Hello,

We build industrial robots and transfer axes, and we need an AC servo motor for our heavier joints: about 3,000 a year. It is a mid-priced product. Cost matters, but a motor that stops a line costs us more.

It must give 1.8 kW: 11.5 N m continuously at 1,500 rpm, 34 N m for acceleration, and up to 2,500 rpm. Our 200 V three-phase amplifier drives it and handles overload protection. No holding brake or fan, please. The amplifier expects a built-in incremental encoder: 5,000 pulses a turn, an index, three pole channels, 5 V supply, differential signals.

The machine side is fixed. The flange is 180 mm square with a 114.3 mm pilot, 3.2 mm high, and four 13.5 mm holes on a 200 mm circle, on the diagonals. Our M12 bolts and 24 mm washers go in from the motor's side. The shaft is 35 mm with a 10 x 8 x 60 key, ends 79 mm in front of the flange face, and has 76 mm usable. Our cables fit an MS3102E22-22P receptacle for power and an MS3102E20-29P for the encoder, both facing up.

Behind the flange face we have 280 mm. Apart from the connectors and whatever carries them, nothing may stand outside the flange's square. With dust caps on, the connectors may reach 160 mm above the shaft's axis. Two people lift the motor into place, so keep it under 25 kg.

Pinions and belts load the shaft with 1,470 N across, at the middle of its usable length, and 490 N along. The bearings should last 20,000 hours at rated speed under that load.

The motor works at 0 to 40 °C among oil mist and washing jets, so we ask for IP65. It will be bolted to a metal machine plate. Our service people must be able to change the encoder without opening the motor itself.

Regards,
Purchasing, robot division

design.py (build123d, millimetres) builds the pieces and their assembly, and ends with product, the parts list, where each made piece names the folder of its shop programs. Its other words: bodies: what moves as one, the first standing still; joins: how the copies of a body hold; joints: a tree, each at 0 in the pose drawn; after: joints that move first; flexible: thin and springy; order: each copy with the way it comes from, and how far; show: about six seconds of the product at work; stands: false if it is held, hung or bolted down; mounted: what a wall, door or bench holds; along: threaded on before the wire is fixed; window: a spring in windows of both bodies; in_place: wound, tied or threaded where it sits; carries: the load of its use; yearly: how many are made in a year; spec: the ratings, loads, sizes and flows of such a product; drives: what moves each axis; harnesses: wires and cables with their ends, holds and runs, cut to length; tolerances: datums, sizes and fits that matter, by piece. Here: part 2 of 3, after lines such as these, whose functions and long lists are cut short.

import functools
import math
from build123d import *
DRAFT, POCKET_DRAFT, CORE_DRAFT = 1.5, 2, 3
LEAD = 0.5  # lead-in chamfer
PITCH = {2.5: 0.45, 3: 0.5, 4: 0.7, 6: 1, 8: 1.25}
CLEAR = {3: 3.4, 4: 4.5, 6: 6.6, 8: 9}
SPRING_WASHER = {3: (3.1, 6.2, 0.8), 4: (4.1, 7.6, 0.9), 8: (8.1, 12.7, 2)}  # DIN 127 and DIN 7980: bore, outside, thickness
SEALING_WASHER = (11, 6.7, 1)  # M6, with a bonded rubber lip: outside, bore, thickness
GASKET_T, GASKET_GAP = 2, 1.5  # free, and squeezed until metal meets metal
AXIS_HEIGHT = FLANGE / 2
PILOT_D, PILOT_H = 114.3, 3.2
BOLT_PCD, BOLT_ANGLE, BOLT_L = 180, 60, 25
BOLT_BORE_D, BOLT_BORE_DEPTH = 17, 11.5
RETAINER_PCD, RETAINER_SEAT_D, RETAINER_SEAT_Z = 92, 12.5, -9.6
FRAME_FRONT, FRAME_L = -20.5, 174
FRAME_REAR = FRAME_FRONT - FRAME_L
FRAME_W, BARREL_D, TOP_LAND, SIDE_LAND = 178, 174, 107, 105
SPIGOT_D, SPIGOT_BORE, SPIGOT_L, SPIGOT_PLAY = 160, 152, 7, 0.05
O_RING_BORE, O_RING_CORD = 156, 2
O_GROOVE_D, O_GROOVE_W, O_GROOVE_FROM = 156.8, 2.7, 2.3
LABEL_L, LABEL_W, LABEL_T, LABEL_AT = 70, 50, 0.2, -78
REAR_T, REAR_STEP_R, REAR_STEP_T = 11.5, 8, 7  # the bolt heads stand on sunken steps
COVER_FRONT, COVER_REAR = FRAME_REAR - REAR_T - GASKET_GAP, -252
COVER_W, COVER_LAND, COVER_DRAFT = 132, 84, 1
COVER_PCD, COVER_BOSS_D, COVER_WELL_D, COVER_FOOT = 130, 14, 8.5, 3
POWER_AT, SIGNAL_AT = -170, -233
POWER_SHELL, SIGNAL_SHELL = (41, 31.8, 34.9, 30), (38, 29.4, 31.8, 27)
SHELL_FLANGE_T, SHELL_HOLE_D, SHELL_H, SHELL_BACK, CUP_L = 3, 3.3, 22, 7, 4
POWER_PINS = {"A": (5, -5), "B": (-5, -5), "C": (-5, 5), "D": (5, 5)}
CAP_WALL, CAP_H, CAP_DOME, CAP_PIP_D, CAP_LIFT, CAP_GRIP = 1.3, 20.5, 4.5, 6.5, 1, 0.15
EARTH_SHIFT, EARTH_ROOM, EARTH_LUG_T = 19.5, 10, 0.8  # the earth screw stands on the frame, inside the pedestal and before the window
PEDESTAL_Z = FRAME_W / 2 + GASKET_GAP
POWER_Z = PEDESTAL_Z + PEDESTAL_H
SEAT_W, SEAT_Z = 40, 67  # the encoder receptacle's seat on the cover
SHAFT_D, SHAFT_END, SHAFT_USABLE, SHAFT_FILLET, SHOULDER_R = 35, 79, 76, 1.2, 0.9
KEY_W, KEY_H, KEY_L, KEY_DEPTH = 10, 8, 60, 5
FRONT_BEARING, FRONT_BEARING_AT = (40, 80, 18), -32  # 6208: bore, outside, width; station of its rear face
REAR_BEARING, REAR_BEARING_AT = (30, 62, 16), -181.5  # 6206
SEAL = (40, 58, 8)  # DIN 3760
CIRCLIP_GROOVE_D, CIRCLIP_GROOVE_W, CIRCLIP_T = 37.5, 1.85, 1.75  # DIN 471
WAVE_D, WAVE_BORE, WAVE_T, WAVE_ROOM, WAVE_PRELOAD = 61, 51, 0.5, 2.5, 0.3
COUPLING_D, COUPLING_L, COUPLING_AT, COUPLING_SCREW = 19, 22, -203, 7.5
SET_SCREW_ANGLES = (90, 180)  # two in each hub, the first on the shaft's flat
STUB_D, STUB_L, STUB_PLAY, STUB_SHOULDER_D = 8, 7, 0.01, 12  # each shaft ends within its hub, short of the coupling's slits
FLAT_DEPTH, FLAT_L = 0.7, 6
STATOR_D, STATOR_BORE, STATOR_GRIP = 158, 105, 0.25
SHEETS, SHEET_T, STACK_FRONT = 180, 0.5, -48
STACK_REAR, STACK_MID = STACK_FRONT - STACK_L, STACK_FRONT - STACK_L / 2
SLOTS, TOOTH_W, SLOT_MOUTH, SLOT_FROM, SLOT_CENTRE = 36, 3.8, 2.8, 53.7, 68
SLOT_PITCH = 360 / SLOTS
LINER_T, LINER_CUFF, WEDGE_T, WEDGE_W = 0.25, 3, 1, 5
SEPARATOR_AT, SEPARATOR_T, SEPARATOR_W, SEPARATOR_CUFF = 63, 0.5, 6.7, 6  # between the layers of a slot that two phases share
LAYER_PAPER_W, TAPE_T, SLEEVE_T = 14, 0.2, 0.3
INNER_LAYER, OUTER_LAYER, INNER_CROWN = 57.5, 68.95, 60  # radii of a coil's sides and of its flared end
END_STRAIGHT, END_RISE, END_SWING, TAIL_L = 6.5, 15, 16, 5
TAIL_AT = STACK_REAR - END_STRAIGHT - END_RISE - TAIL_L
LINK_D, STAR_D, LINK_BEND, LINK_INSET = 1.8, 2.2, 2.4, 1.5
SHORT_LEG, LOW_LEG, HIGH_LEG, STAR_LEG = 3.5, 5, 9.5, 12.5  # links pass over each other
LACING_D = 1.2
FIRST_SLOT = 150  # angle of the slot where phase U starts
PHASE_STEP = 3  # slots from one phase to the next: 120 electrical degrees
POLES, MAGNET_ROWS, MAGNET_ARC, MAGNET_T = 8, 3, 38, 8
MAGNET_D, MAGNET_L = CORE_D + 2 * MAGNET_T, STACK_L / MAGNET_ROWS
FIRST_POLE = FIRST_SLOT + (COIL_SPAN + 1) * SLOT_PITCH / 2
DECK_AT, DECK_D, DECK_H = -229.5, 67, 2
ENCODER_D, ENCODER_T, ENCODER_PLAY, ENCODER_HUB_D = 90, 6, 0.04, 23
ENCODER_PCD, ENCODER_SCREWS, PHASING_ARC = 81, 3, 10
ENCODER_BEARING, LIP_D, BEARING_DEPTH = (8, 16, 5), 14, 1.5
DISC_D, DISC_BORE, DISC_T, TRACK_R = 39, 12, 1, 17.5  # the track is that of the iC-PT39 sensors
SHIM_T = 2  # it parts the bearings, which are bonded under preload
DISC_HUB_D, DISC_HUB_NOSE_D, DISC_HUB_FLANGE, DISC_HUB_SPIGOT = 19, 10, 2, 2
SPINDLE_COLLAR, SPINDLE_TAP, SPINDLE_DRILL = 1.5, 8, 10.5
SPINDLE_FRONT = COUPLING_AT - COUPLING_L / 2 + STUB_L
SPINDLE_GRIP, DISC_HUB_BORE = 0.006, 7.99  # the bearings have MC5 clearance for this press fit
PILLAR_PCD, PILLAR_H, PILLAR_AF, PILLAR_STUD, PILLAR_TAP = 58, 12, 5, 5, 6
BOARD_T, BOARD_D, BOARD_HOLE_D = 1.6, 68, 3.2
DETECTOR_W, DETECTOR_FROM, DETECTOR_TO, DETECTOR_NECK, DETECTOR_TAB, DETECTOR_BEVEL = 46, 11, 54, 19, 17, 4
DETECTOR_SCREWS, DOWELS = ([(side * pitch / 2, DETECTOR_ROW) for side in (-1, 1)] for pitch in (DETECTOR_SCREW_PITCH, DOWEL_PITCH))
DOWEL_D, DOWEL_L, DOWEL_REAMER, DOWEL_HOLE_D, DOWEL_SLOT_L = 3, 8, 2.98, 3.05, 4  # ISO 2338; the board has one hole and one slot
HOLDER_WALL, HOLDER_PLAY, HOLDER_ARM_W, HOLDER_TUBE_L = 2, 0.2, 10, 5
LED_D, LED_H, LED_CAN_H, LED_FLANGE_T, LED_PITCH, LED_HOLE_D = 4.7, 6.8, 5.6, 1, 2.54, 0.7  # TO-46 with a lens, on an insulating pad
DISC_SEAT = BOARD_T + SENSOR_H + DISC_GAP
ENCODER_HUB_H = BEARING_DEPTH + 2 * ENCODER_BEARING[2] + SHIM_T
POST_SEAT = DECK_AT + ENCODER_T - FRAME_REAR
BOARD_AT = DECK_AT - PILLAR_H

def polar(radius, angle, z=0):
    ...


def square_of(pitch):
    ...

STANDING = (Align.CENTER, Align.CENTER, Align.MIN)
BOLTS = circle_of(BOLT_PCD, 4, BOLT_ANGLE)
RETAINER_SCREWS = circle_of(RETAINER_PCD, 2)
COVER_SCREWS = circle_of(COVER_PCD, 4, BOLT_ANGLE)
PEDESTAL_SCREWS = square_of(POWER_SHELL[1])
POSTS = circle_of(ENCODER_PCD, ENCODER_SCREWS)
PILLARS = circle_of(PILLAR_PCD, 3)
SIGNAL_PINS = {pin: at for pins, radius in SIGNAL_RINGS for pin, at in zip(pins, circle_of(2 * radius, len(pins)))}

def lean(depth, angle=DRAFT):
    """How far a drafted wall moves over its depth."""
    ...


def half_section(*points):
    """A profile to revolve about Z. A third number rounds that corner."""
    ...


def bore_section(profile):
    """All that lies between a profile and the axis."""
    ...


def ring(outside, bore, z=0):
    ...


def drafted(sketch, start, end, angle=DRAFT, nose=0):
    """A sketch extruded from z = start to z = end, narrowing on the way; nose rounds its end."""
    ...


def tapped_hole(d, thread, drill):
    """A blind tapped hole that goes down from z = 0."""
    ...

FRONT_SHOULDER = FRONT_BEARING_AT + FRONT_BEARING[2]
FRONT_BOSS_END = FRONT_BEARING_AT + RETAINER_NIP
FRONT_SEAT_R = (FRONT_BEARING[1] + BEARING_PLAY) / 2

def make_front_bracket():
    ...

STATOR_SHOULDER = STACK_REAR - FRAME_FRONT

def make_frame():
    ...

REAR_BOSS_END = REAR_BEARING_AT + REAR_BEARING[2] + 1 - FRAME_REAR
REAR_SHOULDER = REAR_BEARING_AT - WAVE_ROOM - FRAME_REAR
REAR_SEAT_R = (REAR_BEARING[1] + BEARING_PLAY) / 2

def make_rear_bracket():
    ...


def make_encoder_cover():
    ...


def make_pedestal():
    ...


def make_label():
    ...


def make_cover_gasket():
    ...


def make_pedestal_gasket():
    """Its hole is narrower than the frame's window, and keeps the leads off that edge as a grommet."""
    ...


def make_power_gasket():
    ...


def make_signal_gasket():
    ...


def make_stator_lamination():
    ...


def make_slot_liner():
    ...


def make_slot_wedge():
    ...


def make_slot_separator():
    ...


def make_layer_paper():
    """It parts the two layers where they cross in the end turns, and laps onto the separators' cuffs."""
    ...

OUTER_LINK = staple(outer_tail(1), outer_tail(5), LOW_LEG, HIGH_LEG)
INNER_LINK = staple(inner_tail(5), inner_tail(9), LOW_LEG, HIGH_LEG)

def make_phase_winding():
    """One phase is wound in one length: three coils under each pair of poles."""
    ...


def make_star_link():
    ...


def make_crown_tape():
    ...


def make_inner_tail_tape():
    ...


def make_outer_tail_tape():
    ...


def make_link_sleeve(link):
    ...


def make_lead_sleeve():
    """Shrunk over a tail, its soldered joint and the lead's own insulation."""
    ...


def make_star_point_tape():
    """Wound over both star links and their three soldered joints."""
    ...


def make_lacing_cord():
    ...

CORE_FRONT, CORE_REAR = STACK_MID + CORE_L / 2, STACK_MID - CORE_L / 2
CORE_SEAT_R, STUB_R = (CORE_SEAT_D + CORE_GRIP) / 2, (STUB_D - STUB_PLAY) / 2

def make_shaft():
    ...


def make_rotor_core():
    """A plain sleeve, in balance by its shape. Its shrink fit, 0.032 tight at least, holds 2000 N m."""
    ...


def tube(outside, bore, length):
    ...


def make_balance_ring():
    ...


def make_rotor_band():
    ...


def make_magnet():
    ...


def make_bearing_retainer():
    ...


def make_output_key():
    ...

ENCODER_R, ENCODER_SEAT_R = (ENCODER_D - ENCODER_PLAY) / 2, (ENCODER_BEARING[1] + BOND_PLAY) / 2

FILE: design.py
HOUSING_FRONT = [(ENCODER_HUB_D / 2 - LEAD, ENCODER_HUB_H), (ENCODER_HUB_D / 2, ENCODER_HUB_H - LEAD), (ENCODER_HUB_D / 2, ENCODER_T, 1),
                 (ENCODER_R - LEAD, ENCODER_T), (ENCODER_R, ENCODER_T - LEAD)]
HOUSING_REAR = [(DECK_D / 2 - LEAD, 0), (DECK_D / 2, LEAD), (DECK_D / 2, DECK_H), (ENCODER_R - 0.3, DECK_H), (ENCODER_R, DECK_H + 0.3)]
HOUSING_BORE = [(ENCODER_SEAT_R + LEAD, ENCODER_HUB_H), (ENCODER_SEAT_R, ENCODER_HUB_H - LEAD), (ENCODER_SEAT_R, BEARING_DEPTH),
                (LIP_D / 2, BEARING_DEPTH), (LIP_D / 2, 0)]


def make_encoder_housing():
    with BuildPart() as housing:
        revolve(half_section(*HOUSING_BORE, *HOUSING_REAR, *HOUSING_FRONT[::-1]), Axis.Z)
        # Slots, in which the encoder is turned to the poles before it is locked
        with BuildSketch():
            for k in range(ENCODER_SCREWS):
                middle = k * 360 / ENCODER_SCREWS
                SlotArc(Edge.make_circle(ENCODER_PCD / 2, Plane.XY, middle - PHASING_ARC / 2, middle + PHASING_ARC / 2), CLEAR[4])
        extrude(amount=ENCODER_T, mode=Mode.SUBTRACT)
        with Locations(*DOWELS):
            Hole(DOWEL_REAMER / 2)
        with Locations(*PILLARS, *DETECTOR_SCREWS):
            Hole(3 / 2)
    return housing.part


SPINDLE_R, SPINDLE_TIP = (ENCODER_BEARING[0] + SPINDLE_GRIP) / 2, SPINDLE_FRONT - DECK_AT
DISC_HUB_END, DISC_HUB_TIP = -DISC_SEAT - DISC_HUB_SPIGOT, BEARING_DEPTH
SPINDLE_END, SPINDLE_COLLAR_TOP = DISC_HUB_END + LEAD, ENCODER_HUB_H + SPINDLE_COLLAR
SPINDLE_JOURNAL = [(SPINDLE_R - 0.3, SPINDLE_END), (SPINDLE_R, SPINDLE_END + LEAD), (SPINDLE_R, ENCODER_HUB_H), (DISC_HUB_NOSE_D / 2, ENCODER_HUB_H)]
SPINDLE_STUB = [(STUB_R - LEAD, SPINDLE_TIP), (STUB_R, SPINDLE_TIP - LEAD), (STUB_R, SPINDLE_COLLAR_TOP), (DISC_HUB_NOSE_D / 2, SPINDLE_COLLAR_TOP)]


def make_encoder_shaft():
    hole = tapped_hole(4, SPINDLE_TAP, SPINDLE_DRILL)
    with BuildPart() as shaft:
        revolve(bore_section([*SPINDLE_JOURNAL, *SPINDLE_STUB[::-1]]), Axis.Z)
        with Locations((0, STUB_R - FLAT_DEPTH, SPINDLE_TIP)):
            Box(STUB_D, STUB_D, FLAT_L, align=(Align.CENTER, Align.MIN, Align.MAX), mode=Mode.SUBTRACT)
        with Locations(Location((0, 0, SPINDLE_END), (180, 0, 0))):
            add(hole, mode=Mode.SUBTRACT)
    return shaft.part


DISC_SPIGOT_R, DISC_FLANGE_TOP = DISC_BORE / 2 - 0.1, DISC_HUB_FLANGE - DISC_SEAT  # the disc is centred by its track before it is bonded
DISC_HUB_REAR = [(DISC_SPIGOT_R - 0.3, DISC_HUB_END), (DISC_SPIGOT_R, DISC_HUB_END + 0.3), (DISC_SPIGOT_R, -DISC_SEAT), (DISC_HUB_D / 2, -DISC_SEAT)]
DISC_HUB_FRONT = [(DISC_HUB_NOSE_D / 2, DISC_HUB_TIP), (DISC_HUB_NOSE_D / 2, DISC_FLANGE_TOP), (DISC_HUB_D / 2, DISC_FLANGE_TOP)]


def make_disc_hub():
    with BuildPart() as hub:
        revolve(bore_section([*DISC_HUB_REAR, *DISC_HUB_FRONT[::-1]]), Axis.Z)
        Hole(DISC_HUB_BORE / 2)
    return hub.part


def make_code_disc():
    return tube(DISC_D, DISC_BORE, DISC_T)


HOLDER_BORE_R = DECK_D / 2 + HOLDER_PLAY
ARM_TOP = DECK_H + PILLAR_H - LED_FLANGE_T - HOLDER_PLAY
ARM_UNDER = ARM_TOP - HOLDER_WALL


def emitter_hole():
    mouth = (LED_D + HOLDER_PLAY) / 2
    with BuildPart() as hole:
        with Locations((0, -TRACK_R, ARM_TOP - HOLDER_TUBE_L)):
            Cone(mouth, mouth + lean(HOLDER_TUBE_L, 1), HOLDER_TUBE_L, align=STANDING)
    return hole.part


def detector_notch():
    """The detector board's tab leaves the dust ring here, and fills the gap."""
    height = DECK_H + BOARD_T + HOLDER_PLAY
    with BuildSketch() as notch:
        with Locations((0, -HOLDER_BORE_R)):
            Rectangle(DETECTOR_TAB + 2 * (HOLDER_PLAY + lean(height, 2 * CORE_DRAFT)), 4 * HOLDER_WALL)
    return drafted(notch.sketch, 0, height, 2 * CORE_DRAFT)


def make_emitter_holder():
    """A dust ring between housing and main board, with an arm that holds the emitter over the track. Z points to the rear."""
    bore, outside, rim = HOLDER_BORE_R, HOLDER_BORE_R + HOLDER_WALL, BOARD_D / 2 + 2 * HOLDER_PLAY
    ledge, top = DECK_H + PILLAR_H - 2 * HOLDER_PLAY, DECK_H + PILLAR_H + BOARD_T - HOLDER_PLAY
    waist, tube_r = bore - lean(ARM_UNDER, 1), LED_D / 2 + 1.7
    with BuildPart() as holder:
        with BuildSketch(Plane.XY.offset(ARM_UNDER)):
            SlotCenterPoint((0, -bore), (0, -TRACK_R), HOLDER_ARM_W)
            Circle(bore + HOLDER_WALL / 4, mode=Mode.INTERSECT)
        extrude(amount=HOLDER_WALL, taper=DRAFT)
        revolve(half_section((bore, 0), (outside, 0), (outside - lean(top, 1), top), (rim + lean(top - ledge, 1), top), (rim, ledge),
                             (waist + lean(ledge - ARM_UNDER, 1), ledge), (waist, ARM_UNDER)), Axis.Z)
        with Locations((0, -TRACK_R, ARM_TOP - HOLDER_TUBE_L)):
            Cone(tube_r, tube_r + lean(HOLDER_TUBE_L, 1), HOLDER_TUBE_L, align=STANDING)
        add([emitter_hole(), detector_notch()], mode=Mode.SUBTRACT)
    return holder.part


# Both boards face the rear, so their X is mirrored.
BOARD_HOLES = [(-x, y) for x, y in PILLARS]
LED_HOLES = [(-LED_PITCH / 2, -TRACK_R), (LED_PITCH / 2, -TRACK_R)]
DETECTOR_SIDE = [(DETECTOR_W / 2, -DETECTOR_FROM), (DETECTOR_W / 2, -DETECTOR_NECK), (DETECTOR_TAB / 2 + DETECTOR_BEVEL, -DETECTOR_NECK),
                 (DETECTOR_TAB / 2, -DETECTOR_NECK - DETECTOR_BEVEL), (DETECTOR_TAB / 2, -DETECTOR_TO)]
DETECTOR_OUTLINE = [*[(-x, y) for x, y in DETECTOR_SIDE], *DETECTOR_SIDE[::-1]]
DETECTOR_NETS = ["GND", "SQ_U", "SQ_V", "SQ_W", "+5V", "SQ_Z", "SQ_B", "SQ_A", "LED_DRIVE"]
# The main board's output socket from pin 1 on: net, the receptacle's pin, and the wire's colour
SIGNAL_WIRES = {"A_P": ("A", "blue"), "A_N": ("B", "white"), "B_P": ("C", "yellow"), "B_N": ("D", "white"), "Z_P": ("E", "green"), "Z_N": ("F", "white"),
                "U_P": ("K", "orange"), "U_N": ("L", "grey"), "V_P": ("M", "violet"), "V_N": ("N", "grey"), "W_P": ("P", "brown"), "W_N": ("R", "grey"),
                "GND": ("G", "black"), "+5V": ("H", "red"), "FG": ("J", "green-yellow")}


def make_main_board():
    with BuildPart() as board:
        with BuildSketch():
            Circle(BOARD_D / 2)
        extrude(amount=BOARD_T)
        with Locations(*BOARD_HOLES):
            Hole(BOARD_HOLE_D / 2)
        with Locations(*LED_HOLES):
            Hole(LED_HOLE_D / 2)
    return board.part


def make_detector_board():
    with BuildPart() as board:
        with BuildSketch():
            Polygon(*DETECTOR_OUTLINE, align=None)
            with Locations(DOWELS[0]):
                Circle(DOWEL_HOLE_D / 2, mode=Mode.SUBTRACT)
            with Locations(DOWELS[1]):
                SlotOverall(DOWEL_SLOT_L, DOWEL_HOLE_D, mode=Mode.SUBTRACT)
        extrude(amount=BOARD_T)
        with Locations(*DETECTOR_SCREWS):
            Hole(BOARD_HOLE_D / 2)
    return board.part


# ---- Bought parts

def make_emitter():
    with BuildPart() as led:
        revolve(bore_section([(LED_D / 2 + 0.35, 0), (LED_D / 2 + 0.35, LED_FLANGE_T), (LED_D / 2, LED_FLANGE_T), (LED_D / 2, LED_CAN_H),
                              (LED_D / 2 - 0.35, LED_CAN_H), (LED_D / 2 - 0.35, LED_H, 1.1)]), Axis.Z)
        with GridLocations(LED_PITCH, 0, 2, 1):
            Cylinder(0.45 / 2, BOARD_T + 1, align=(Align.CENTER, Align.CENTER, Align.MAX))
    return led.part


def make_dowel():
    with BuildPart() as dowel:
        Cylinder(DOWEL_D / 2, DOWEL_L, align=STANDING)
        chamfer(dowel.edges().filter_by(GeomType.CIRCLE), 0.3)
    return dowel.part


def make_coupling():
    with BuildPart() as coupling:
        extrude(ring(COUPLING_D, STUB_D, -COUPLING_L / 2), amount=COUPLING_L)
        chamfer(coupling.edges().filter_by(GeomType.CIRCLE), LEAD)
        for k in range(4):
            with Locations(Location((0, 0, 2 * k - 3), (0, 0, 90 * k))):
                with GridLocations(COUPLING_D + 2, 0, 2, 1):
                    Box(COUPLING_D, COUPLING_D, 0.8, mode=Mode.SUBTRACT)
        for angle in SET_SCREW_ANGLES:
            with BuildSketch(Plane((0, 0, 0), x_dir=(0, 0, 1), z_dir=polar(1, angle))):
                with GridLocations(2 * COUPLING_SCREW, 0, 2, 1):
                    Circle(4 / 2)
            extrude(amount=COUPLING_D, mode=Mode.SUBTRACT)
    return coupling.part


def make_pillar():
    with BuildPart() as pillar:
        with BuildSketch():
            RegularPolygon(PILLAR_AF / 2, 6, major_radius=False, rotation=30)
        extrude(amount=PILLAR_H)
        Cylinder(3 / 2, PILLAR_STUD, align=(Align.CENTER, Align.CENTER, Align.MAX))
        with Locations((0, 0, PILLAR_H)):
            Hole(3 / 2, PILLAR_TAP)
    return pillar.part


def make_bearing_ring(size, inner):
    """One ring of a sealed ball bearing; balls, cage and seals are drawn as part of the outer one"""
    bore, outside, width = size
    parting, edge = bore / 2 + 0.16 * (outside - bore), 1 if bore > 10 else 0.25
    seat, way = (bore / 2, 1) if inner else (outside / 2, -1)
    land = outside / 2 - 0.11 * (outside - bore)
    side = [(seat, edge), (seat + way * edge, 0), *([(parting, 0)] if inner else [(land, 0), (land, 0.3), (parting + 0.02, 0.3)])]
    with BuildPart() as bearing:
        revolve(half_section(*side, *[(r, width - z) for r, z in side[::-1]]), Axis.Z)
        with Locations((0, 0, width / 2)):
            Torus((outside + bore) / 4, 0.14 * (outside - bore) + 0.02 * inner, mode=Mode.SUBTRACT if inner else Mode.ADD)
    return bearing.part


def make_oil_seal():
    lip, case, width = SEAL[0] / 2, SEAL[1] / 2, SEAL[2]
    with BuildPart() as seal:
        revolve(half_section((case - LEAD, 0), (case, -LEAD), (case, LEAD - width), (case - LEAD, -width), (case - 2, -width), (case - 2, -2.5),
                             (lip + 2.5, -2.5), (lip + 3, 1 - width), (lip + 1, 1 - width), (lip, 2 - width), (lip, 2.5 - width),
                             (lip + 1, -2.5), (lip, -1.2), (lip, -0.7), (lip + 4, -0.7), (lip + 4, -1.3), (lip + 5, -1.3), (lip + 5, 0)), Axis.Z)
    return seal.part


def make_o_ring():
    with BuildPart() as o_ring:
        Torus((O_RING_BORE + O_RING_CORD) / 2, O_RING_CORD / 2)
    return o_ring.part


def make_circlip():
    with BuildPart() as circlip:
        with BuildSketch():
            with Locations((0, -1)):
                Circle(CIRCLIP_GROOVE_D / 2 + 3.4)
            with Locations((-4, CIRCLIP_GROOVE_D / 2 + 2.7), (4, CIRCLIP_GROOVE_D / 2 + 2.7)):
                Circle(2.9)
                Circle(2.5 / 2, mode=Mode.SUBTRACT)
            Circle(CIRCLIP_GROOVE_D / 2, mode=Mode.SUBTRACT)
            Rectangle(3, CIRCLIP_GROOVE_D, align=(Align.CENTER, Align.MIN), mode=Mode.SUBTRACT)
        extrude(amount=CIRCLIP_T)
    return circlip.part


def make_wave_washer():
    """Four waves, 4 high when free, which press with 140 N; drawn only a little higher than their room"""
    rise = WAVE_ROOM + WAVE_PRELOAD - WAVE_T
    rims = [Edge.make_spline([polar(d / 2, a, rise * math.sin(math.radians(2 * a)) ** 2) for a in range(0, 360, 15)], periodic=True)
            for d in (WAVE_BORE, WAVE_D)]
    with BuildPart() as washer:
        add(Solid.extrude(Face.make_surface_from_curves(*rims), (0, 0, WAVE_T)))
    return washer.part


def make_spring_washer(d):
    bore, outside, thickness = SPRING_WASHER[d]
    with BuildPart() as washer:
        extrude(ring(outside, bore), amount=thickness)
        Box(outside, 0.6, thickness, align=(Align.MIN, Align.CENTER, Align.MIN), mode=Mode.SUBTRACT)
    return washer.part


def shank(d, length):
    tip = min(0.12 * d, 0.6)
    return [(d / 2 - tip, -length), (d / 2, tip - length), (d / 2, 0)]


def make_cap_screw(d, length):
    head, socket = {4: (7, 3), 6: (10, 5), 8: (13, 6)}[d]
    with BuildPart() as screw:
        revolve(bore_section([*shank(d, length), (head / 2, 0), (head / 2, 0.9 * d), (head / 2 - 0.09 * d, d)]), Axis.Z)
        with BuildSketch(Plane.XY.offset(d)):
            RegularPolygon(socket / 2, 6, major_radius=False)
        extrude(amount=-0.55 * d, mode=Mode.SUBTRACT)
    return screw.part


def make_pan_screw(d, length):
    head, height = {3: (5.6, 2.4), 4: (8, 3.1)}[d]
    with BuildPart() as screw:
        revolve(bore_section([*shank(d, length), (head / 2, 0), (head / 2, height, 0.55 * height)]), Axis.Z)
        with BuildSketch(Plane.XY.offset(height)):
            Rectangle(d, d / 5)
            Rectangle(d / 5, d)
        extrude(amount=-0.6 * height, mode=Mode.SUBTRACT)
    return screw.part


def make_set_screw(d, length):
    with BuildPart() as screw:
        revolve(bore_section(shank(d, length)), Axis.Z)
        with BuildSketch():
            RegularPolygon(d / 4, 6, major_radius=False)
        extrude(amount=-0.39 * length, mode=Mode.SUBTRACT)
    return screw.part


def make_receptacle(shell, pins, pin_d):
    flange, pitch, thread, barrel = shell
    with BuildPart() as receptacle:
        with BuildSketch():
            RectangleRounded(flange, flange, 3.5)
            with Locations(*square_of(pitch)):
                Circle(SHELL_HOLE_D / 2, mode=Mode.SUBTRACT)
        extrude(amount=SHELL_FLANGE_T)
        revolve(bore_section([(barrel / 2, -SHELL_BACK), (barrel / 2, 1), (thread / 2, 1), (thread / 2, SHELL_H - 1), (thread / 2 - 1, SHELL_H),
                              (barrel / 2, SHELL_H), (barrel / 2, 2 * SHELL_FLANGE_T)]), Axis.Z)
        # Polarising key, and the pins with their solder cups behind
        with Locations((barrel / 2, 0, SHELL_H / 2)):
            Box(2.5, 2.2, SHELL_H - 4)
        with BuildSketch(Plane.XY.offset(-SHELL_BACK - CUP_L)):
            with Locations(*pins.values()):
                Circle(pin_d / 2)
        extrude(amount=CUP_L + SHELL_BACK + SHELL_H - 3)
    return receptacle.part


def dome(radius, side, rise, corner):
    with BuildSketch() as section:
        with BuildLine():
            Polyline((0, side + rise), (0, 0), (radius, 0), (radius, side))
            TangentArc((0, side + rise), (radius, side), tangent=(1, 0))
        make_face()
        fillet(section.vertices().sort_by_distance((radius, side))[0], corner)
    return Plane.XZ * section.sketch


def make_dust_cap(shell):
    bore = shell[2] / 2 - CAP_GRIP
    with BuildPart() as cap:
        revolve(dome(bore + CAP_WALL, CAP_H, CAP_DOME, 3), Axis.Z)
        with Locations((0, 0, CAP_H + CAP_DOME - CAP_WALL)):
            Sphere(CAP_PIP_D / 2)
        revolve(dome(bore, CAP_H - CAP_WALL / 2, CAP_DOME - CAP_WALL / 2, 3 - CAP_WALL), Axis.Z, mode=Mode.SUBTRACT)
    return cap.part


# ---- Places in the product

def point(station, across=0, up=0):
    return [station, across, AXIS_HEIGHT + up]


def forward(station, at=(0, 0), turn=0):
    """On a line along the axis, with Z to the front."""
    return Location(Plane(tuple(point(station, *at)), x_dir=(0, 1, 0), z_dir=(1, 0, 0))) * Rot(Z=turn)


def rearward(station, at=(0, 0)):
    return forward(station, at) * Rot(Y=180)


def upright(station, height, at=(0, 0)):
    return Location(tuple(point(station + at[0], at[1], height)))


SET_SCREW_L, WASHER_T = 5, 0.8
BOLT_SEATS = [*[forward(-BOLT_BORE_DEPTH, at) for at in BOLTS], *[rearward(FRAME_REAR - REAR_STEP_T, at) for at in BOLTS]]
SLOT_PLACES = [forward(STACK_MID, turn=FIRST_SLOT + k * SLOT_PITCH) for k in range(SLOTS)]
PHASE_ANGLES = [FIRST_SLOT + k * PHASE_STEP * SLOT_PITCH for k in range(3)]
PHASE_PLACES = [forward(TAIL_AT, turn=angle) for angle in PHASE_ANGLES]
PAIR_TURNS = [Rot(Z=k * 720 / POLES) for k in range(POLES // 2)]
TAPED_COILS = [forward(STACK_MID, turn=angle + 5 * SLOT_PITCH) * turn for angle in PHASE_ANGLES for turn in PAIR_TURNS]
SHARED_SLOTS = slice(1, None, PHASE_STEP)
# Poles face north and south in turn; each row is turned a little against the last, against cogging
MAGNET_PLACES = [forward(STACK_REAR + row * MAGNET_L, turn=FIRST_POLE - MAGNET_ARC / 2 + pole * 360 / POLES + (row - 1) * SLOT_PITCH / 2 / MAGNET_ROWS)
                 for row in range(MAGNET_ROWS) for pole in range(POLES)]
SHELL_SEATS = [*[upright(POWER_AT, POWER_Z + SHELL_FLANGE_T, at) for at in PEDESTAL_SCREWS],
               *[upright(SIGNAL_AT, SEAT_Z + SHELL_FLANGE_T, at) for at in square_of(SIGNAL_SHELL[1])]]
ENCODER_SEATS = [rearward(DECK_AT + DECK_H - WASHER_T, at) for at in POSTS]
COVER_SEATS = [rearward(COVER_FRONT - COVER_FOOT, at) for at in COVER_SCREWS]
SPINDLE_BEARINGS = [forward(DECK_AT + BEARING_DEPTH + k * (ENCODER_BEARING[2] + SHIM_T)) for k in range(2)]
O_RING_DEPTH, SQUEEZE = O_GROOVE_FROM + O_GROOVE_W / 2, (GASKET_T - GASKET_GAP) / 2
SET_SCREW_PLACES = [forward(COUPLING_AT + way * COUPLING_SCREW, turn=angle) * Pos(X=STUB_R - flat + SET_SCREW_L) * Rot(Y=90)
                    for way in (1, -1) for angle, flat in zip(SET_SCREW_ANGLES, (FLAT_DEPTH, 0))]
EARTH_AT = POWER_AT + EARTH_SHIFT

if __name__ == "__main__":
    lamination, liner, wedge = make_stator_lamination(), make_slot_liner(), make_slot_wedge()
    winding, star_link, magnet = make_phase_winding(), make_star_link(), make_magnet()
    bolt, bolt_washer, retainer_screw, retainer_washer = make_cap_screw(8, BOLT_L), make_spring_washer(8), make_cap_screw(6, 30), tube(*SEALING_WASHER)
    m4_screw, m4_washer, m4_pan_screw, set_screw = make_cap_screw(4, 12), tube(9, 4.3, WASHER_T), make_pan_screw(4, 8), make_set_screw(4, SET_SCREW_L)
    pedestal_screw, receptacle_screw, board_screw = make_pan_screw(3, 35), make_pan_screw(3, 8), make_pan_screw(3, 6)
    small_inner, small_outer = make_bearing_ring(ENCODER_BEARING, True), make_bearing_ring(ENCODER_BEARING, False)
    o_ring, pillar, shim = make_o_ring(), make_pillar(), tube(DISC_HUB_NOSE_D, ENCODER_BEARING[0] + 0.1, SHIM_T)
    m3_lock_washer, m4_lock_washer, dowel, separator = make_spring_washer(3), make_spring_washer(4), make_dowel(), make_slot_separator()
    crown_tape, inner_tail_tape, outer_tail_tape = make_crown_tape(), make_inner_tail_tape(), make_outer_tail_tape()
    inner_sleeve, outer_sleeve, lead_sleeve = make_link_sleeve(INNER_LINK), make_link_sleeve(OUTER_LINK), make_lead_sleeve()
    assembly = Compound(children=[
        forward(FRAME_FRONT) * make_frame(),  # Frame-1
        forward(0) * make_front_bracket(),  # Front bracket-1
        forward(FRAME_REAR) * make_rear_bracket(),  # Rear bracket-1
        forward(COVER_FRONT) * make_encoder_cover(),  # Encoder cover-1
        upright(POWER_AT, PEDESTAL_Z) * make_pedestal(),  # Pedestal-1
        upright(LABEL_AT, FRAME_W / 2) * make_label(),  # Label-1
        *[seat * bolt_washer for seat in BOLT_SEATS],  # Bolt washer
        *[seat * Pos(Z=SPRING_WASHER[8][2]) * bolt for seat in BOLT_SEATS],  # Housing bolt
        *[forward(at) * o_ring for at in (FRAME_FRONT - O_RING_DEPTH, FRAME_REAR + O_RING_DEPTH)],  # O-ring
        *[forward(STACK_REAR + k * SHEET_T) * lamination for k in range(SHEETS)],  # Stator lamination
        *[place * liner for place in SLOT_PLACES],  # Slot liner
        *[place * Pos(X=SLOT_FROM) * Rot(Y=90) * wedge for place in SLOT_PLACES],  # Slot wedge
        *[place * winding for place in PHASE_PLACES],  # Phase winding
        *[place * star_link for place in PHASE_PLACES[:2]],  # Star link
        *[place * Pos(X=SEPARATOR_AT) * Rot(Y=90) * separator for place in SLOT_PLACES[SHARED_SLOTS]],  # Slot separator
        *[forward(at) * make_layer_paper() for at in (STACK_FRONT + LINER_CUFF, STACK_REAR - LINER_CUFF - LAYER_PAPER_W)],  # Layer paper
        *[place * crown_tape for place in TAPED_COILS],  # Crown tape
        *[place * inner_tail_tape for place in TAPED_COILS],  # Inner tail tape
        *[place * outer_tail_tape for place in TAPED_COILS],  # Outer tail tape
        *[place * turn * inner_sleeve for place in PHASE_PLACES for turn in PAIR_TURNS[:-1]],  # Inner link sleeve
        *[place * turn * outer_sleeve for place in PHASE_PLACES for turn in PAIR_TURNS],  # Outer link sleeve
        *[place * Pos(polar(INNER_CROWN, END_SWING)) * lead_sleeve for place in PHASE_PLACES],  # Lead sleeve
        PHASE_PLACES[0] * make_star_point_tape(),  # Star point tape-1
        *[forward(at) * make_lacing_cord() for at in (STACK_FRONT + LINER_CUFF + 1, TAIL_AT + LACING_D)],  # Lacing cord
        forward(0) * make_shaft(),  # Shaft-1
        upright(SHAFT_END - KEY_L / 2, SHAFT_D / 2 - KEY_DEPTH) * make_output_key(),  # Output key-1
        forward(STACK_MID) * make_rotor_core(),  # Rotor core-1
        *[place * magnet for place in MAGNET_PLACES],  # Magnet
        *[forward(at) * make_balance_ring() for at in (CORE_REAR, STACK_FRONT)],  # Balance ring
        forward(CORE_REAR) * make_rotor_band(),  # Rotor band-1
        forward(FRONT_BEARING_AT) * make_bearing_ring(FRONT_BEARING, True),  # Front bearing inner ring-1
        forward(FRONT_BEARING_AT) * make_bearing_ring(FRONT_BEARING, False),  # Front bearing outer ring-1
        forward(FRONT_SHOULDER) * make_circlip(),  # Circlip-1
        rearward(FRONT_BEARING_AT) * make_bearing_retainer(),  # Bearing retainer-1
        *[forward(RETAINER_SEAT_Z, at) * retainer_washer for at in RETAINER_SCREWS],  # Retainer washer
        *[forward(RETAINER_SEAT_Z + SEALING_WASHER[2], at) * retainer_screw for at in RETAINER_SCREWS],  # Retainer screw, thread lock
        forward(0) * make_oil_seal(),  # Oil seal-1
        forward(REAR_BEARING_AT) * make_bearing_ring(REAR_BEARING, True),  # Rear bearing inner ring-1
        forward(REAR_BEARING_AT) * make_bearing_ring(REAR_BEARING, False),  # Rear bearing outer ring-1
        forward(REAR_BEARING_AT - WAVE_ROOM) * make_wave_washer(),  # Wave washer-1
        forward(COUPLING_AT) * make_coupling(),  # Coupling-1
        *[place * set_screw for place in SET_SCREW_PLACES],  # Set screw, thread lock
        forward(DECK_AT) * make_encoder_housing(),  # Encoder housing-1
        forward(DECK_AT) * make_encoder_shaft(),  # Encoder shaft-1
        *[place * small_inner for place in SPINDLE_BEARINGS],  # Encoder bearing inner ring
        *[place * small_outer for place in SPINDLE_BEARINGS],  # Encoder bearing outer ring
        SPINDLE_BEARINGS[1] * Pos(Z=-SHIM_T) * shim,  # Shim-1
        forward(DECK_AT) * make_disc_hub(),  # Disc hub-1
        rearward(DECK_AT - DISC_SEAT) * make_code_disc(),  # Code disc-1
        rearward(DECK_AT + DISC_HUB_END) * tube(12, 4.3, 1),  # Hub washer-1
        rearward(DECK_AT + DISC_HUB_END - 1) * m4_pan_screw,  # Hub screw, thread lock-1
        rearward(DECK_AT + DECK_H) * make_emitter_holder(),  # Emitter holder-1
        forward(BOARD_AT, (0, -TRACK_R)) * make_emitter(),  # Emitter-1
        *[rearward(DECK_AT, at) * pillar for at in PILLARS],  # Pillar
        rearward(BOARD_AT) * make_main_board(),  # Main board-1
        rearward(DECK_AT) * make_detector_board(),  # Detector board-1
        *[rearward(DECK_AT + ENCODER_T, at) * dowel for at in DOWELS],  # Detector dowel
        *[rearward(BOARD_AT - BOARD_T, at) * board_screw for at in PILLARS],  # Board screw, thread lock
        *[rearward(DECK_AT - BOARD_T, at) * board_screw for at in DETECTOR_SCREWS],  # Board screw, thread lock
        *[rearward(DECK_AT + DECK_H, at) * m4_washer for at in POSTS],  # Encoder washer
        *[seat * m4_lock_washer for seat in (*ENCODER_SEATS, *COVER_SEATS)],  # Lock washer M4
        *[seat * Pos(Z=SPRING_WASHER[4][2]) * m4_screw for seat in ENCODER_SEATS],  # Encoder screw
        forward(COVER_FRONT - SQUEEZE) * make_cover_gasket(),  # Cover gasket-1
        *[seat * Pos(Z=SPRING_WASHER[4][2]) * m4_screw for seat in COVER_SEATS],  # Cover screw
        upright(EARTH_AT, FRAME_W / 2 + EARTH_LUG_T) * m4_lock_washer,  # Earth lock washer-1
        upright(EARTH_AT, FRAME_W / 2 + EARTH_LUG_T + SPRING_WASHER[4][2]) * m4_pan_screw,  # Earth screw-1
        upright(POWER_AT, FRAME_W / 2 - SQUEEZE) * make_pedestal_gasket(),  # Pedestal gasket-1
        upright(POWER_AT, POWER_Z - GASKET_GAP - SQUEEZE) * make_power_gasket(),  # Power gasket-1
        upright(SIGNAL_AT, SEAT_Z - GASKET_GAP - SQUEEZE) * make_signal_gasket(),  # Signal gasket-1
        upright(POWER_AT, POWER_Z) * make_receptacle(POWER_SHELL, POWER_PINS, 3.6),  # Power receptacle-1
        upright(SIGNAL_AT, SEAT_Z) * make_receptacle(SIGNAL_SHELL, SIGNAL_PINS, 1.6),  # Signal receptacle-1
        *[seat * m3_lock_washer for seat in SHELL_SEATS],  # Lock washer M3
        *[seat * Pos(Z=SPRING_WASHER[3][2]) * pedestal_screw for seat in SHELL_SEATS[:4]],  # Pedestal screw
        *[seat * Pos(Z=SPRING_WASHER[3][2]) * receptacle_screw for seat in SHELL_SEATS[4:]],  # Receptacle screw

        upright(POWER_AT, POWER_Z + SHELL_FLANGE_T + CAP_LIFT) * make_dust_cap(POWER_SHELL),  # Power dust cap-1
        upright(SIGNAL_AT, SEAT_Z + SHELL_FLANGE_T + CAP_LIFT) * make_dust_cap(SIGNAL_SHELL),  # Signal dust cap-1
    ])


# ---- The product

FRONT, REAR, ABOVE, NEAR = [1, 0, 0], [-1, 0, 0], [0, 0, 1], [0, -1, 0]
PAINT, BLACK_STEEL = "#1e2223 paint", "blackened steel"


def copies(piece, last, first=1):
    return [f"{piece}-{k}" for k in range(first, last + 1)]


def put(names, way, travel):
    return {"put": [names] if isinstance(names, str) else names, "from": way, "travel": travel}


def made(name, material, finish, **words):
    return {name: {"folder": name.lower().replace(" ", "_"), "material": material, "finish": finish, **words}}


def bearing(name, bought, grams):
    return {f"{name} {side} ring": {"bought": bought, "material": "bearing steel 100Cr6", "finish": "steel", "grams": round(grams * share, 1)}
            for side, share in (("inner", 0.3), ("outer", 0.7))}


def insulation(name, bought, material, grams):
    return {name: {"bought": bought, "material": material, "finish": "#efeadc plastic", "grams": grams, "flexible": True}}


def rings(name, k=1):
    return [f"{name} inner ring-{k}", f"{name} outer ring-{k}"]


def thread(male, d, start, end):
    return {"male": male, "d": d, "pitch": PITCH[d], "from": start, "to": end}


def round_point(station, radius, angle):
    return point(station, *tuple(polar(radius, angle))[:2])


POWER_CUPS, SIGNAL_CUPS = POWER_Z - SHELL_BACK - CUP_L, SEAT_Z - SHELL_BACK - CUP_L
LAMINATIONS, MAGNETS = copies("Stator lamination", SHEETS), copies("Magnet", POLES * MAGNET_ROWS)
LINERS, WEDGES, PHASES = copies("Slot liner", SLOTS), copies("Slot wedge", SLOTS), copies("Phase winding", 3)
SEPARATORS = copies("Slot separator", SLOTS // PHASE_STEP)
TAPES = [copies(tape, len(TAPED_COILS)) for tape in ("Crown tape", "Inner tail tape", "Outer tail tape")]
SLEEVES = [copies("Inner link sleeve", 3 * len(PAIR_TURNS) - 3), copies("Outer link sleeve", 3 * len(PAIR_TURNS))]
LEAD_SLEEVES = copies("Lead sleeve", len(PHASES))
GLASS_TAPE, GLASS_SLEEVING = "glass-cloth tape 10 x 0.1, class F, wound half-lapped", "varnished glass sleeving 2 x 0.3, 4 kV, class F"

product = {
    "name": "AC servo motor, 180 mm flange, 1.8 kW, with incremental encoder",
    "yearly": 3000,
    "pieces": {
        **made("Frame", "aluminium 6063-T6", PAINT),
        # Only the turned face and pilot are bright; rim, back and the recess's floor are painted too
        **made("Front bracket", "aluminium A380", "aluminium", inside=PAINT),
        **made("Rear bracket", "aluminium A380", PAINT),
        **made("Encoder cover", "aluminium A380", PAINT),
        **made("Pedestal", "aluminium A380", PAINT),
        **made("Label", "PET", "#e8e8e4 plastic"),
        **made("Stator lamination", "electrical steel M400-50A", "steel"),
        # Liners, wedges and separators are aramid-polyester-aramid laminate (NMN, class F, 155 C), which is worked like PET
        **made("Slot liner", "PET", "#e9e2c8 plastic", flexible=True),
        **made("Slot wedge", "PET", "#e9e2c8 plastic"),
        **made("Slot separator", "PET", "#e9e2c8 plastic", flexible=True),
        **made("Star link", "copper", "copper"),
        **made("Shaft", "steel C45", "steel"),
        **made("Rotor core", "structural steel S355", "steel"),
        **made("Balance ring", "aluminium 5052-H32", "aluminium"),
        **made("Bearing retainer", "mild steel S235", "zinc steel"),
        **made("Encoder housing", "aluminium 6061-T6", "aluminium"),
        **made("Encoder shaft", "stainless steel 303", "stainless steel"),
        **made("Disc hub", "stainless steel 303", "stainless steel"),
        **made("Emitter holder", "PBT-GF30", "black plastic"),
        **made("Main board", "FR4", "green plastic"),
        **made("Detector board", "FR4", "green plastic"),
        **made("Cover gasket", "rubber NBR", "black rubber"),
        **made("Pedestal gasket", "rubber NBR", "black rubber"),
        **made("Power gasket", "rubber NBR", "black rubber"),
        **made("Signal gasket", "rubber NBR", "black rubber"),
        **bearing("Front bearing", "ball bearing 6208-2RS C3, 40 x 80 x 18", 370),
        **bearing("Rear bearing", "ball bearing 6206-2RS C3, 30 x 62 x 16", 200),
        **bearing("Encoder bearing", "ball bearing 688-2Z MC5, 8 x 16 x 5", 4),
        "Phase winding": {"bought": "enamelled copper winding wire 1.25 mm, IEC 60317-13, 80 m", "material": "copper", "finish": "copper", "grams": 860},
        "Lacing cord": {"bought": "braided polyester lacing cord, class F", "material": "polyester", "finish": "#efeadc plastic", "grams": 0.6},
        **insulation("Layer paper", "aramid paper tape 14 x 0.25, class H", "aramid paper", 1.3),
        **insulation("Crown tape", GLASS_TAPE, "fabric", 0.3),
        **insulation("Inner tail tape", GLASS_TAPE, "fabric", 0.15),
        **insulation("Outer tail tape", GLASS_TAPE, "fabric", 0.15),
        **insulation("Star point tape", GLASS_TAPE, "fabric", 0.6),
        **insulation("Inner link sleeve", GLASS_SLEEVING, "fabric", 0.15),
        **insulation("Outer link sleeve", GLASS_SLEEVING, "fabric", 0.15),
        **insulation("Lead sleeve", "heat-shrink sleeve 6.4 / 3, 200 C, 10 long", "PTFE", 0.1),
        # Peak current sets 235 kA/m against a magnet's edge; this grade bears 310
        "Magnet": {"bought": "ferrite arc magnet Y30H-2, R51.5 / R43.5 x 30, 38 degrees", "material": "ferrite", "finish": "#3a3a3c plastic", "grams": 37},
        "Rotor band": {"bought": "aramid roving cord, wound on wet with epoxy", "material": "aramid", "finish": "#c9a63c plastic", "grams": 17},
        "Output key": {"bought": "parallel key DIN 6885 A 10 x 8 x 60", "material": "steel C45", "finish": "steel", "grams": 36},
        "Circlip": {"bought": "circlip DIN 471 40 x 1.75", "material": "spring steel", "finish": BLACK_STEEL, "grams": 6, "flexible": True},
        "Wave washer": {"bought": "bearing preload wave washer 61 x 51 x 0.5, free height 4", "material": "spring steel", "finish": BLACK_STEEL,
                        "grams": 3.5, "flexible": True},
        "Shim": {"bought": "precision shim washer 8 x 10 x 2", "material": "stainless steel 304", "finish": "stainless steel", "grams": 0.4},
        "Oil seal": {"bought": "shaft seal DIN 3760 AS 40 x 58 x 8", "material": "rubber NBR", "finish": "black rubber", "grams": 20},
        "O-ring": {"bought": f"ORING {O_RING_BORE}x{O_RING_CORD}", "material": "rubber NBR"},
        "Coupling": {"bought": "flexible slit coupling 19 x 22, bores 8", "material": "aluminium 7075-T6", "finish": "aluminium", "grams": 12,
                     "threads": [thread(False, 4, list(polar(COUPLING_D / 2, angle, z)), list(polar(STUB_D / 2, angle, z)))
                                 for z in (COUPLING_SCREW, -COUPLING_SCREW) for angle in SET_SCREW_ANGLES]},
        "Code disc": {"bought": "chrome-on-glass encoder disc 39 x 12 x 1 for iC-PT3925H, 2500 lines, index and 8-pole tracks", "material": "glass",
                      "finish": "clear", "grams": 2.7},
        "Emitter": {"bought": "collimated encoder LED iC-TL46, blue 460 nm, TO-46 with lens and pad, 20 mA", "material": "steel", "finish": "steel", "grams": 0.3},
        "Detector dowel": {"bought": f"ISO2338 {DOWEL_D}x{DOWEL_L}"},
        "Pillar": {"bought": "hexagon spacer M3 x 12, male and female", "material": "brass C360", "finish": "brass", "grams": 2,
                   "threads": [thread(True, 3, [0, 0, 0], [0, 0, -PILLAR_STUD]), thread(False, 3, [0, 0, PILLAR_H], [0, 0, PILLAR_H - PILLAR_TAP])]},
        "Power receptacle": {"bought": "box receptacle MS3102E22-22P, 4 pins, 500 V 46 A", "material": "aluminium", "finish": PAINT, "grams": 55},
        "Signal receptacle": {"bought": "box receptacle MS3102E20-29P, 17 pins, 13 A", "material": "aluminium", "finish": PAINT, "grams": 42},
        "Power dust cap": {"bought": "dipped vinyl cap for shell size 22", "material": "PVC", "finish": "#15191a plastic", "grams": 5, "flexible": True},
        "Signal dust cap": {"bought": "dipped vinyl cap for shell size 20", "material": "PVC", "finish": "#15191a plastic", "grams": 4, "flexible": True},
        "Housing bolt": {"bought": f"ISO4762 M8x{BOLT_L}", "finish": BLACK_STEEL},
        "Bolt washer": {"bought": "lock washer DIN 7980 8", "material": "steel", "finish": BLACK_STEEL, "grams": 1.2},
        "Retainer screw, thread lock": {"bought": "ISO4762 M6x30", "finish": BLACK_STEEL},
        "Retainer washer": {"bought": "bonded sealing washer M6, 6.7 x 11 x 1", "material": "steel", "finish": BLACK_STEEL, "grams": 0.4},
        "Lock washer M3": {"bought": "lock washer DIN 127 B 3", "material": "steel", "finish": BLACK_STEEL, "grams": 0.1},
        "Lock washer M4": {"bought": "lock washer DIN 127 B 4", "material": "steel", "finish": BLACK_STEEL, "grams": 0.2},
        "Cover screw": {"bought": "ISO4762 M4x12", "finish": BLACK_STEEL},
        "Encoder screw": {"bought": "ISO4762 M4x12", "finish": BLACK_STEEL},
        "Encoder washer": {"bought": "ISO7089 M4"},
        "Hub screw, thread lock": {"bought": "ISO7045 M4x8"},
        "Hub washer": {"bought": "large washer ISO 7093 M4", "material": "steel", "finish": "zinc steel", "grams": 0.8},
        "Earth screw": {"bought": "ISO7045 M4x8"},
        "Earth lock washer": {"bought": "lock washer DIN 127 B 4", "material": "steel", "finish": "zinc steel", "grams": 0.2},
        "Set screw, thread lock": {"bought": f"ISO4026 M4x{SET_SCREW_L}"},
        "Board screw, thread lock": {"bought": "ISO7045 M3x6"},
        "Pedestal screw": {"bought": "ISO7045 M3x35", "finish": BLACK_STEEL},
        "Receptacle screw": {"bought": "ISO7045 M3x8", "finish": BLACK_STEEL},
    },
    "bodies": {
        "housing": ["Frame-1"],
        "rotor": ["Shaft-1", "Output key-1", "Rotor core-1", *MAGNETS, *copies("Balance ring", 2), "Rotor band-1", "Circlip-1",
                  "Front bearing inner ring-1", "Rear bearing inner ring-1", "Coupling-1", *copies("Set screw, thread lock", 4), "Encoder shaft-1",
                  *copies("Encoder bearing inner ring", 2), "Shim-1", "Disc hub-1", "Code disc-1", "Hub washer-1", "Hub screw, thread lock-1"],
    },
    "joins": [
        # The stack is pressed to length and TIG welded along its six notches
        *[[a, b, "weld"] for a, b in zip(LAMINATIONS, LAMINATIONS[1:])],
        # The heated frame is shrunk over all sheets
        *[[sheet, "Frame-1", "press"] for sheet in LAMINATIONS],
        # Varnish bonds all coils, liners, wedges and sheets to each other; each is listed with one neighbour only
        *[[a, b, "glue"] for a, b in (*zip(PHASES, LINERS[::PHASE_STEP]), *zip(WEDGES, LINERS))],
        *[[liner, LAMINATIONS[0], "glue"] for liner in LINERS],
        *[[separator, liner, "glue"] for separator, liner in zip(SEPARATORS, LINERS[SHARED_SLOTS])],
        *[[paper, SEPARATORS[0], "glue"] for paper in copies("Layer paper", 2)],
        *[[copy, PHASES[3 * k // len(kind)], "glue"] for kind in (*TAPES, *SLEEVES) for k, copy in enumerate(kind)],
        *[[sleeve, phase, "press"] for sleeve, phase in zip(LEAD_SLEEVES, PHASES)],  # shrunk on with hot air
        ["Star point tape-1", "Star link-1", "glue"],
        *[[link, phase, "solder"] for k, link in enumerate(copies("Star link", 2)) for phase in PHASES[k:k + 2]],
        *[[cord, PHASES[0], "tie"] for cord in copies("Lacing cord", 2)],  # stitched through the ends of all three phases
        ["Rotor core-1", "Shaft-1", "press"],  # shrunk on at 250 C
        ["Output key-1", "Shaft-1", "press"],  # gripped between the keyway's two flanks, and in use held down by the hub
        *[[piece, "Rotor core-1", "glue"] for piece in (*MAGNETS, *copies("Balance ring", 2))],
        *[["Rotor band-1", piece, "glue"] for piece in (*MAGNETS, *copies("Balance ring", 2))],
        ["Front bearing inner ring-1", "Shaft-1", "press"], ["Rear bearing inner ring-1", "Shaft-1", "press"], ["Circlip-1", "Shaft-1", "snap"],
        ["Oil seal-1", "Front bracket-1", "press"], ["Label-1", "Frame-1", "glue"],
        *[[piece, "Encoder shaft-1", "press"] for piece in (*copies("Encoder bearing inner ring", 2), "Disc hub-1")],
        *[[piece, "Encoder housing-1", "glue"] for piece in (*copies("Encoder bearing outer ring", 2), "Emitter holder-1")],
        *[[dowel, "Encoder housing-1", "press"] for dowel in copies("Detector dowel", 2)],
        ["Code disc-1", "Disc hub-1", "glue"], ["Emitter-1", "Main board-1", "solder"],
        ["Power dust cap-1", "Power receptacle-1", "press"], ["Signal dust cap-1", "Signal receptacle-1", "press"],
    ],
    "joints": [{"name": "shaft", "type": "hinge", "on": "housing", "moves": "rotor", "at": point(FRONT_BEARING_AT + FRONT_BEARING[2] / 2), "axis": FRONT}],
    "drives": [{"joint": "shaft", "by": ["Phase winding-1", "Rotor core-1"], "rated": 11.5, "peak": 34, "speed": 2500 * 6, "brake": False}],
    # Supplies, both from the amplifier outside: three phases of 200 V, 15 A (42 A for seconds) at the power receptacle's A, B, C,
    # with earth at D; 5 V, 0.35 A for the encoder at the signal receptacle's H and G. There is no brake, fan or thermistor, and
    # the amplifier holds the fuses, the overload protection and the stop circuit.
    "harnesses": [
        # The phases' leads are soldered on before the stator is laced and varnished
        # All four leads reach the receptacle's cups while it is held 45 mm over the pedestal. As it goes down, the slack is drawn
        # through the window from the frame's open rear, and dressed into loops behind the end turns.
        {"name": "Power leads", "after": "@stator",
         "ends": {**{phase: {"on": copy, "by": "solder", "at": round_point(TAIL_AT, INNER_CROWN, angle + END_SWING), "out": REAR}
                     for phase, copy, angle in zip("UVW", PHASES, PHASE_ANGLES)},
                  "earth": {"on": "Frame-1", "by": "ring M4", "at": point(EARTH_AT, 0, FRAME_W / 2), "out": REAR, "row": ABOVE},
                  "plug": {"on": "Power receptacle-1", "by": "solder", "at": point(POWER_AT, 0, POWER_CUPS), "out": [0, 0, -1],
                           "pins": {pin: point(POWER_AT + x, y, POWER_CUPS) for pin, (x, y) in POWER_PINS.items()}}},
         "holds": {"tie": {"by": "tape", "on": "Star point tape-1", "at": round_point(TAIL_AT - STAR_LEG - 4.5, INNER_CROWN - LINK_INSET, 135), "along": [0, 1, 0.7]},
                   "window": {"at": point(-174, -4, 80), "along": [0.3, -0.2, 1]}},
         "runs": [["U", 42, "tie"], ["V", 75, round_point(-185, 54, 170), "tie"], ["W", 105, round_point(-186, 54, 200), round_point(-188, 54, 165), "tie"],
                  {"via": ["tie", 112, round_point(-185, 47, 95), round_point(-186, 56, 66), round_point(-183, 69, 80), "window"], "cover": "white sleeve"},
                  ["window", 23, "plug"], ["earth", 66, point(-177, 4, 85), point(-171, 6, 76), point(-164, 6, 84), "plug"]],
         "wires": [["U", "U.1", "plug.A", "2.5 mm2 red PTFE 600 V", 15], ["V", "V.1", "plug.B", "2.5 mm2 white PTFE 600 V", 15],
                   ["W", "W.1", "plug.C", "2.5 mm2 black PTFE 600 V", 15], ["PE", "earth.1", "plug.D", "2.5 mm2 green-yellow PTFE 600 V"]]},
        {"name": "Detector lead", "after": "@main board",
         "ends": {"detector": {"board": "Detector board-1", "ref": "J1"},
                  "main": {"board": "Main board-1", "ref": "J2", "keyed": "the lead is wired alike from both ends, and fits either way round"}},
         "runs": [["detector", 24, "main"]],
         "wires": [[net, f"detector.{k + 1}", f"main.{len(DETECTOR_NETS) - k}", "AWG30 PTFE " + {"GND": "black", "+5V": "red"}.get(net, "white"), 0.02]
                   for k, net in enumerate(DETECTOR_NETS)]},
        # It is soldered to its receptacle on the bench, comes with the cover, and is only plugged in here
        {"name": "Encoder harness", "after": "Cover gasket-1",
         "ends": {"main": {"board": "Main board-1", "ref": "J1"},
                  "plug": {"on": "Signal receptacle-1", "by": "solder", "at": point(SIGNAL_AT, 0, SIGNAL_CUPS), "out": [0, 0, -1],
                           "pins": {pin: point(SIGNAL_AT + x, y, SIGNAL_CUPS) for pin, (x, y) in SIGNAL_PINS.items()}}},
         "holds": {"fan": {"at": point(-236, -53, -7), "along": [1, -0.3, 0]}},
         "runs": [["main", 24, "fan"],
                  {"via": ["fan", 108, point(-222, -53, 0), point(-224, -48, 24), point(-238, -26, 38), "plug"], "cover": "twisted"}],
         "wires": [[net, f"main.{k + 1}", f"plug.{pin}", f"AWG26 PTFE {colour}", 0.35 if net in ("GND", "+5V") else 0.03]
                   for k, (net, (pin, colour)) in enumerate(SIGNAL_WIRES.items())]},
    ],
    "order": [
        {"group": "stator", "steps": [
            {"put": LAMINATIONS[:1]}, *[put(sheet, FRONT, 5) for sheet in LAMINATIONS[1:]], put(LINERS, FRONT, 100),
            # Each phase is wound on a former and drawn in through the slots' mouths
            *[{"put": [phase], "in_place": "wound"} for phase in PHASES],
            {"put": SEPARATORS, "in_place": "threaded"}, {"put": copies("Layer paper", 2), "in_place": "threaded"},  # laid in between the two layers
            # Tapes and sleeves go on as the coils come off the former
            *[{"put": kind, "in_place": "wound"} for kind in TAPES], *[{"put": [sleeve], "in_place": "threaded"} for kind in SLEEVES for sleeve in kind],
            put(LEAD_SLEEVES, REAR, 20), put(WEDGES, FRONT, 120),
            put("Star link-1", REAR, 20), put("Star link-2", REAR, 20), {"put": ["Star point tape-1"], "in_place": "wound"},
            {"put": copies("Lacing cord", 2), "in_place": "tied"}]},
        {"put": ["Frame-1"]}, put("@stator", FRONT, 160),
        put("Earth lock washer-1", ABOVE, 15), put("Earth screw-1", ABOVE, 15),
        put("Pedestal gasket-1", ABOVE, 20), put("Pedestal-1", ABOVE, 30), put("Power gasket-1", ABOVE, 20),
        put("Power receptacle-1", ABOVE, 45), put(copies("Lock washer M3", 4), ABOVE, 25), put(copies("Pedestal screw", 4), ABOVE, 40),
        {"group": "rotor", "steps": [
            {"put": ["Shaft-1"]}, put("Rotor core-1", REAR, 165), put("Balance ring-2", FRONT, 130),
            *[put(MAGNETS[row * POLES:(row + 1) * POLES], REAR, 160) for row in reversed(range(MAGNET_ROWS))],
            put("Balance ring-1", REAR, 70), {"put": ["Rotor band-1"], "in_place": "wound"},
            # The rotor is magnetised, and balanced with a half key to G2.5 (65 g mm) by drilling its rings: each 8 mm hole takes 24 g mm
            put("Bearing retainer-1", FRONT, 120), put(rings("Front bearing"), FRONT, 115), put("Circlip-1", FRONT, 100),
            put(rings("Rear bearing"), REAR, 40), put("Coupling-1", REAR, 15), put("Set screw, thread lock-1", ABOVE, 10), put("Set screw, thread lock-2", NEAR, 10),
            put("Front bracket-1", FRONT, 115), put(copies("Retainer washer", 2), FRONT, 20), put(copies("Retainer screw, thread lock", 2), FRONT, 45),
            put("O-ring-1", REAR, 200)]},
        put("@rotor", FRONT, 200), put(copies("Bolt washer", 4), FRONT, 20), put(copies("Housing bolt", 4), FRONT, 40),
        {"group": "rear end", "steps": [{"put": ["Rear bracket-1"]}, put("O-ring-2", FRONT, 35), put("Wave washer-1", FRONT, 25)]},
        put("@rear end", REAR, 55), put(copies("Bolt washer", 8, 5), REAR, 20), put(copies("Housing bolt", 8, 5), REAR, 35),
        put("Oil seal-1", FRONT, 90),
        {"group": "main board", "steps": [{"put": ["Main board-1"]}, put("Emitter-1", FRONT, 10)]},
        {"group": "spindle", "steps": [
            {"put": ["Encoder shaft-1"]}, put(rings("Encoder bearing", 2), REAR, 20), put("Shim-1", REAR, 15), put(rings("Encoder bearing", 1), REAR, 15)]},
        {"group": "encoder", "steps": [
            {"put": ["Encoder housing-1"]}, put(copies("Detector dowel", 2), REAR, 15), put("@spindle", FRONT, 20),
            put("Detector board-1", REAR, 10), put(copies("Board screw, thread lock", 5, 4), REAR, 15),
            put("Disc hub-1", REAR, 10), put("Code disc-1", REAR, 10),  # the disc's index goes in line with the shaft's flat
            put("Hub washer-1", REAR, 10), put("Hub screw, thread lock-1", REAR, 15), put(copies("Pillar", 3), REAR, 15), put("Emitter holder-1", REAR, 20),
            put("@main board", REAR, 20), put(copies("Board screw, thread lock", 3), REAR, 15)]},
        put("@encoder", REAR, 30), put(copies("Encoder washer", 3), REAR, 25), put(copies("Lock washer M4", 3), REAR, 25),
        put(copies("Encoder screw", 3), REAR, 35), put("Set screw, thread lock-3", ABOVE, 10), put("Set screw, thread lock-4", NEAR, 10),
        {"group": "cover", "steps": [
            {"put": ["Encoder cover-1"]}, put("Signal gasket-1", ABOVE, 10), put("Signal receptacle-1", ABOVE, 20),
            put(copies("Lock washer M3", 8, 5), ABOVE, 25), put(copies("Receptacle screw", 4), ABOVE, 15)]},
        put("Cover gasket-1", REAR, 50), put("@cover", REAR, 50), put(copies("Lock washer M4", 7, 4), REAR, 50), put(copies("Cover screw", 4), REAR, 60),
        put("Label-1", ABOVE, 10), put("Output key-1", ABOVE, 15), put(["Power dust cap-1", "Signal dust cap-1"], ABOVE, 25),
    ],
    "show": [{"move": {"shaft": 90}, "seconds": 0.8}, {"move": {"shaft": -90}, "seconds": 1},
             {"move": {"shaft": 720}, "seconds": 2.5, "steady": True}, {"move": {"shaft": 360}, "seconds": 1.5}],
    "tolerances": {
        "Frame": {"general": "ISO 2768-mK", "datums": [[0, BARREL_D / 2, 0], [SPIGOT_D / 2, 0, -SPIGOT_L / 2]],
                  "features": [*[{"at": [SPIGOT_D / 2, 0, z], "size": [-0.02, 0.01]} for z in (-SPIGOT_L / 2, SPIGOT_L / 2 - FRAME_L)],
                               {"at": [STATOR_D / 2, 0, STATOR_SHOULDER / 2], "size": "JS7"}, {"at": [0, BARREL_D / 2, -FRAME_L], "place": 0.1}]},
        "Front bracket": {"general": "ISO 2768-mK", "datums": [[0, SPIGOT_D / 2, 0], [PILOT_D / 2, 0, PILOT_H / 2]],
                          "features": [{"at": [PILOT_D / 2, 0, PILOT_H / 2], "size": [-0.025, 0], "ra": 1.6},
                                       {"at": [(SPIGOT_D - SPIGOT_PLAY) / 2, 0, FRAME_FRONT - 1], "size": [-0.01, 0.02]},
                                       {"at": [O_GROOVE_D / 2, 0, FRAME_FRONT - O_RING_DEPTH], "size": "js9"},
                                       {"at": [SEAL[1] / 2, 0, -SEAL[2] / 2], "size": "H8"},
                                       {"at": [FRONT_SEAT_R, 0, FRONT_BEARING_AT + 9], "size": "JS7", "ra": 1.6},
                                       {"at": [0, FRONT_SEAT_R - 2, FRONT_SHOULDER], "place": 0.03},
                                       {"at": [0, FRONT_SEAT_R + 2, FRONT_BOSS_END], "place": 0.03}]},
        "Rear bracket": {"general": "ISO 2768-mK", "datums": [[0, BARREL_D / 2, 0], [(SPIGOT_D - SPIGOT_PLAY) / 2, 0, 1]],
                         "features": [{"at": [(SPIGOT_D - SPIGOT_PLAY) / 2, 0, 1], "size": [-0.01, 0.02]},
                                      {"at": [O_GROOVE_D / 2, 0, O_RING_DEPTH], "size": "js9"},
                                      {"at": [REAR_SEAT_R, 0, REAR_BOSS_END - 9], "size": "JS7", "ra": 1.6},
                                      {"at": [0, REAR_SEAT_R - 4, REAR_SHOULDER], "place": 0.1},
                                      {"at": [ENCODER_D / 2, 0, POST_SEAT - 1], "size": "H8"},
                                      {"at": [0, COVER_W / 2, -REAR_T], "place": 0.05}]},
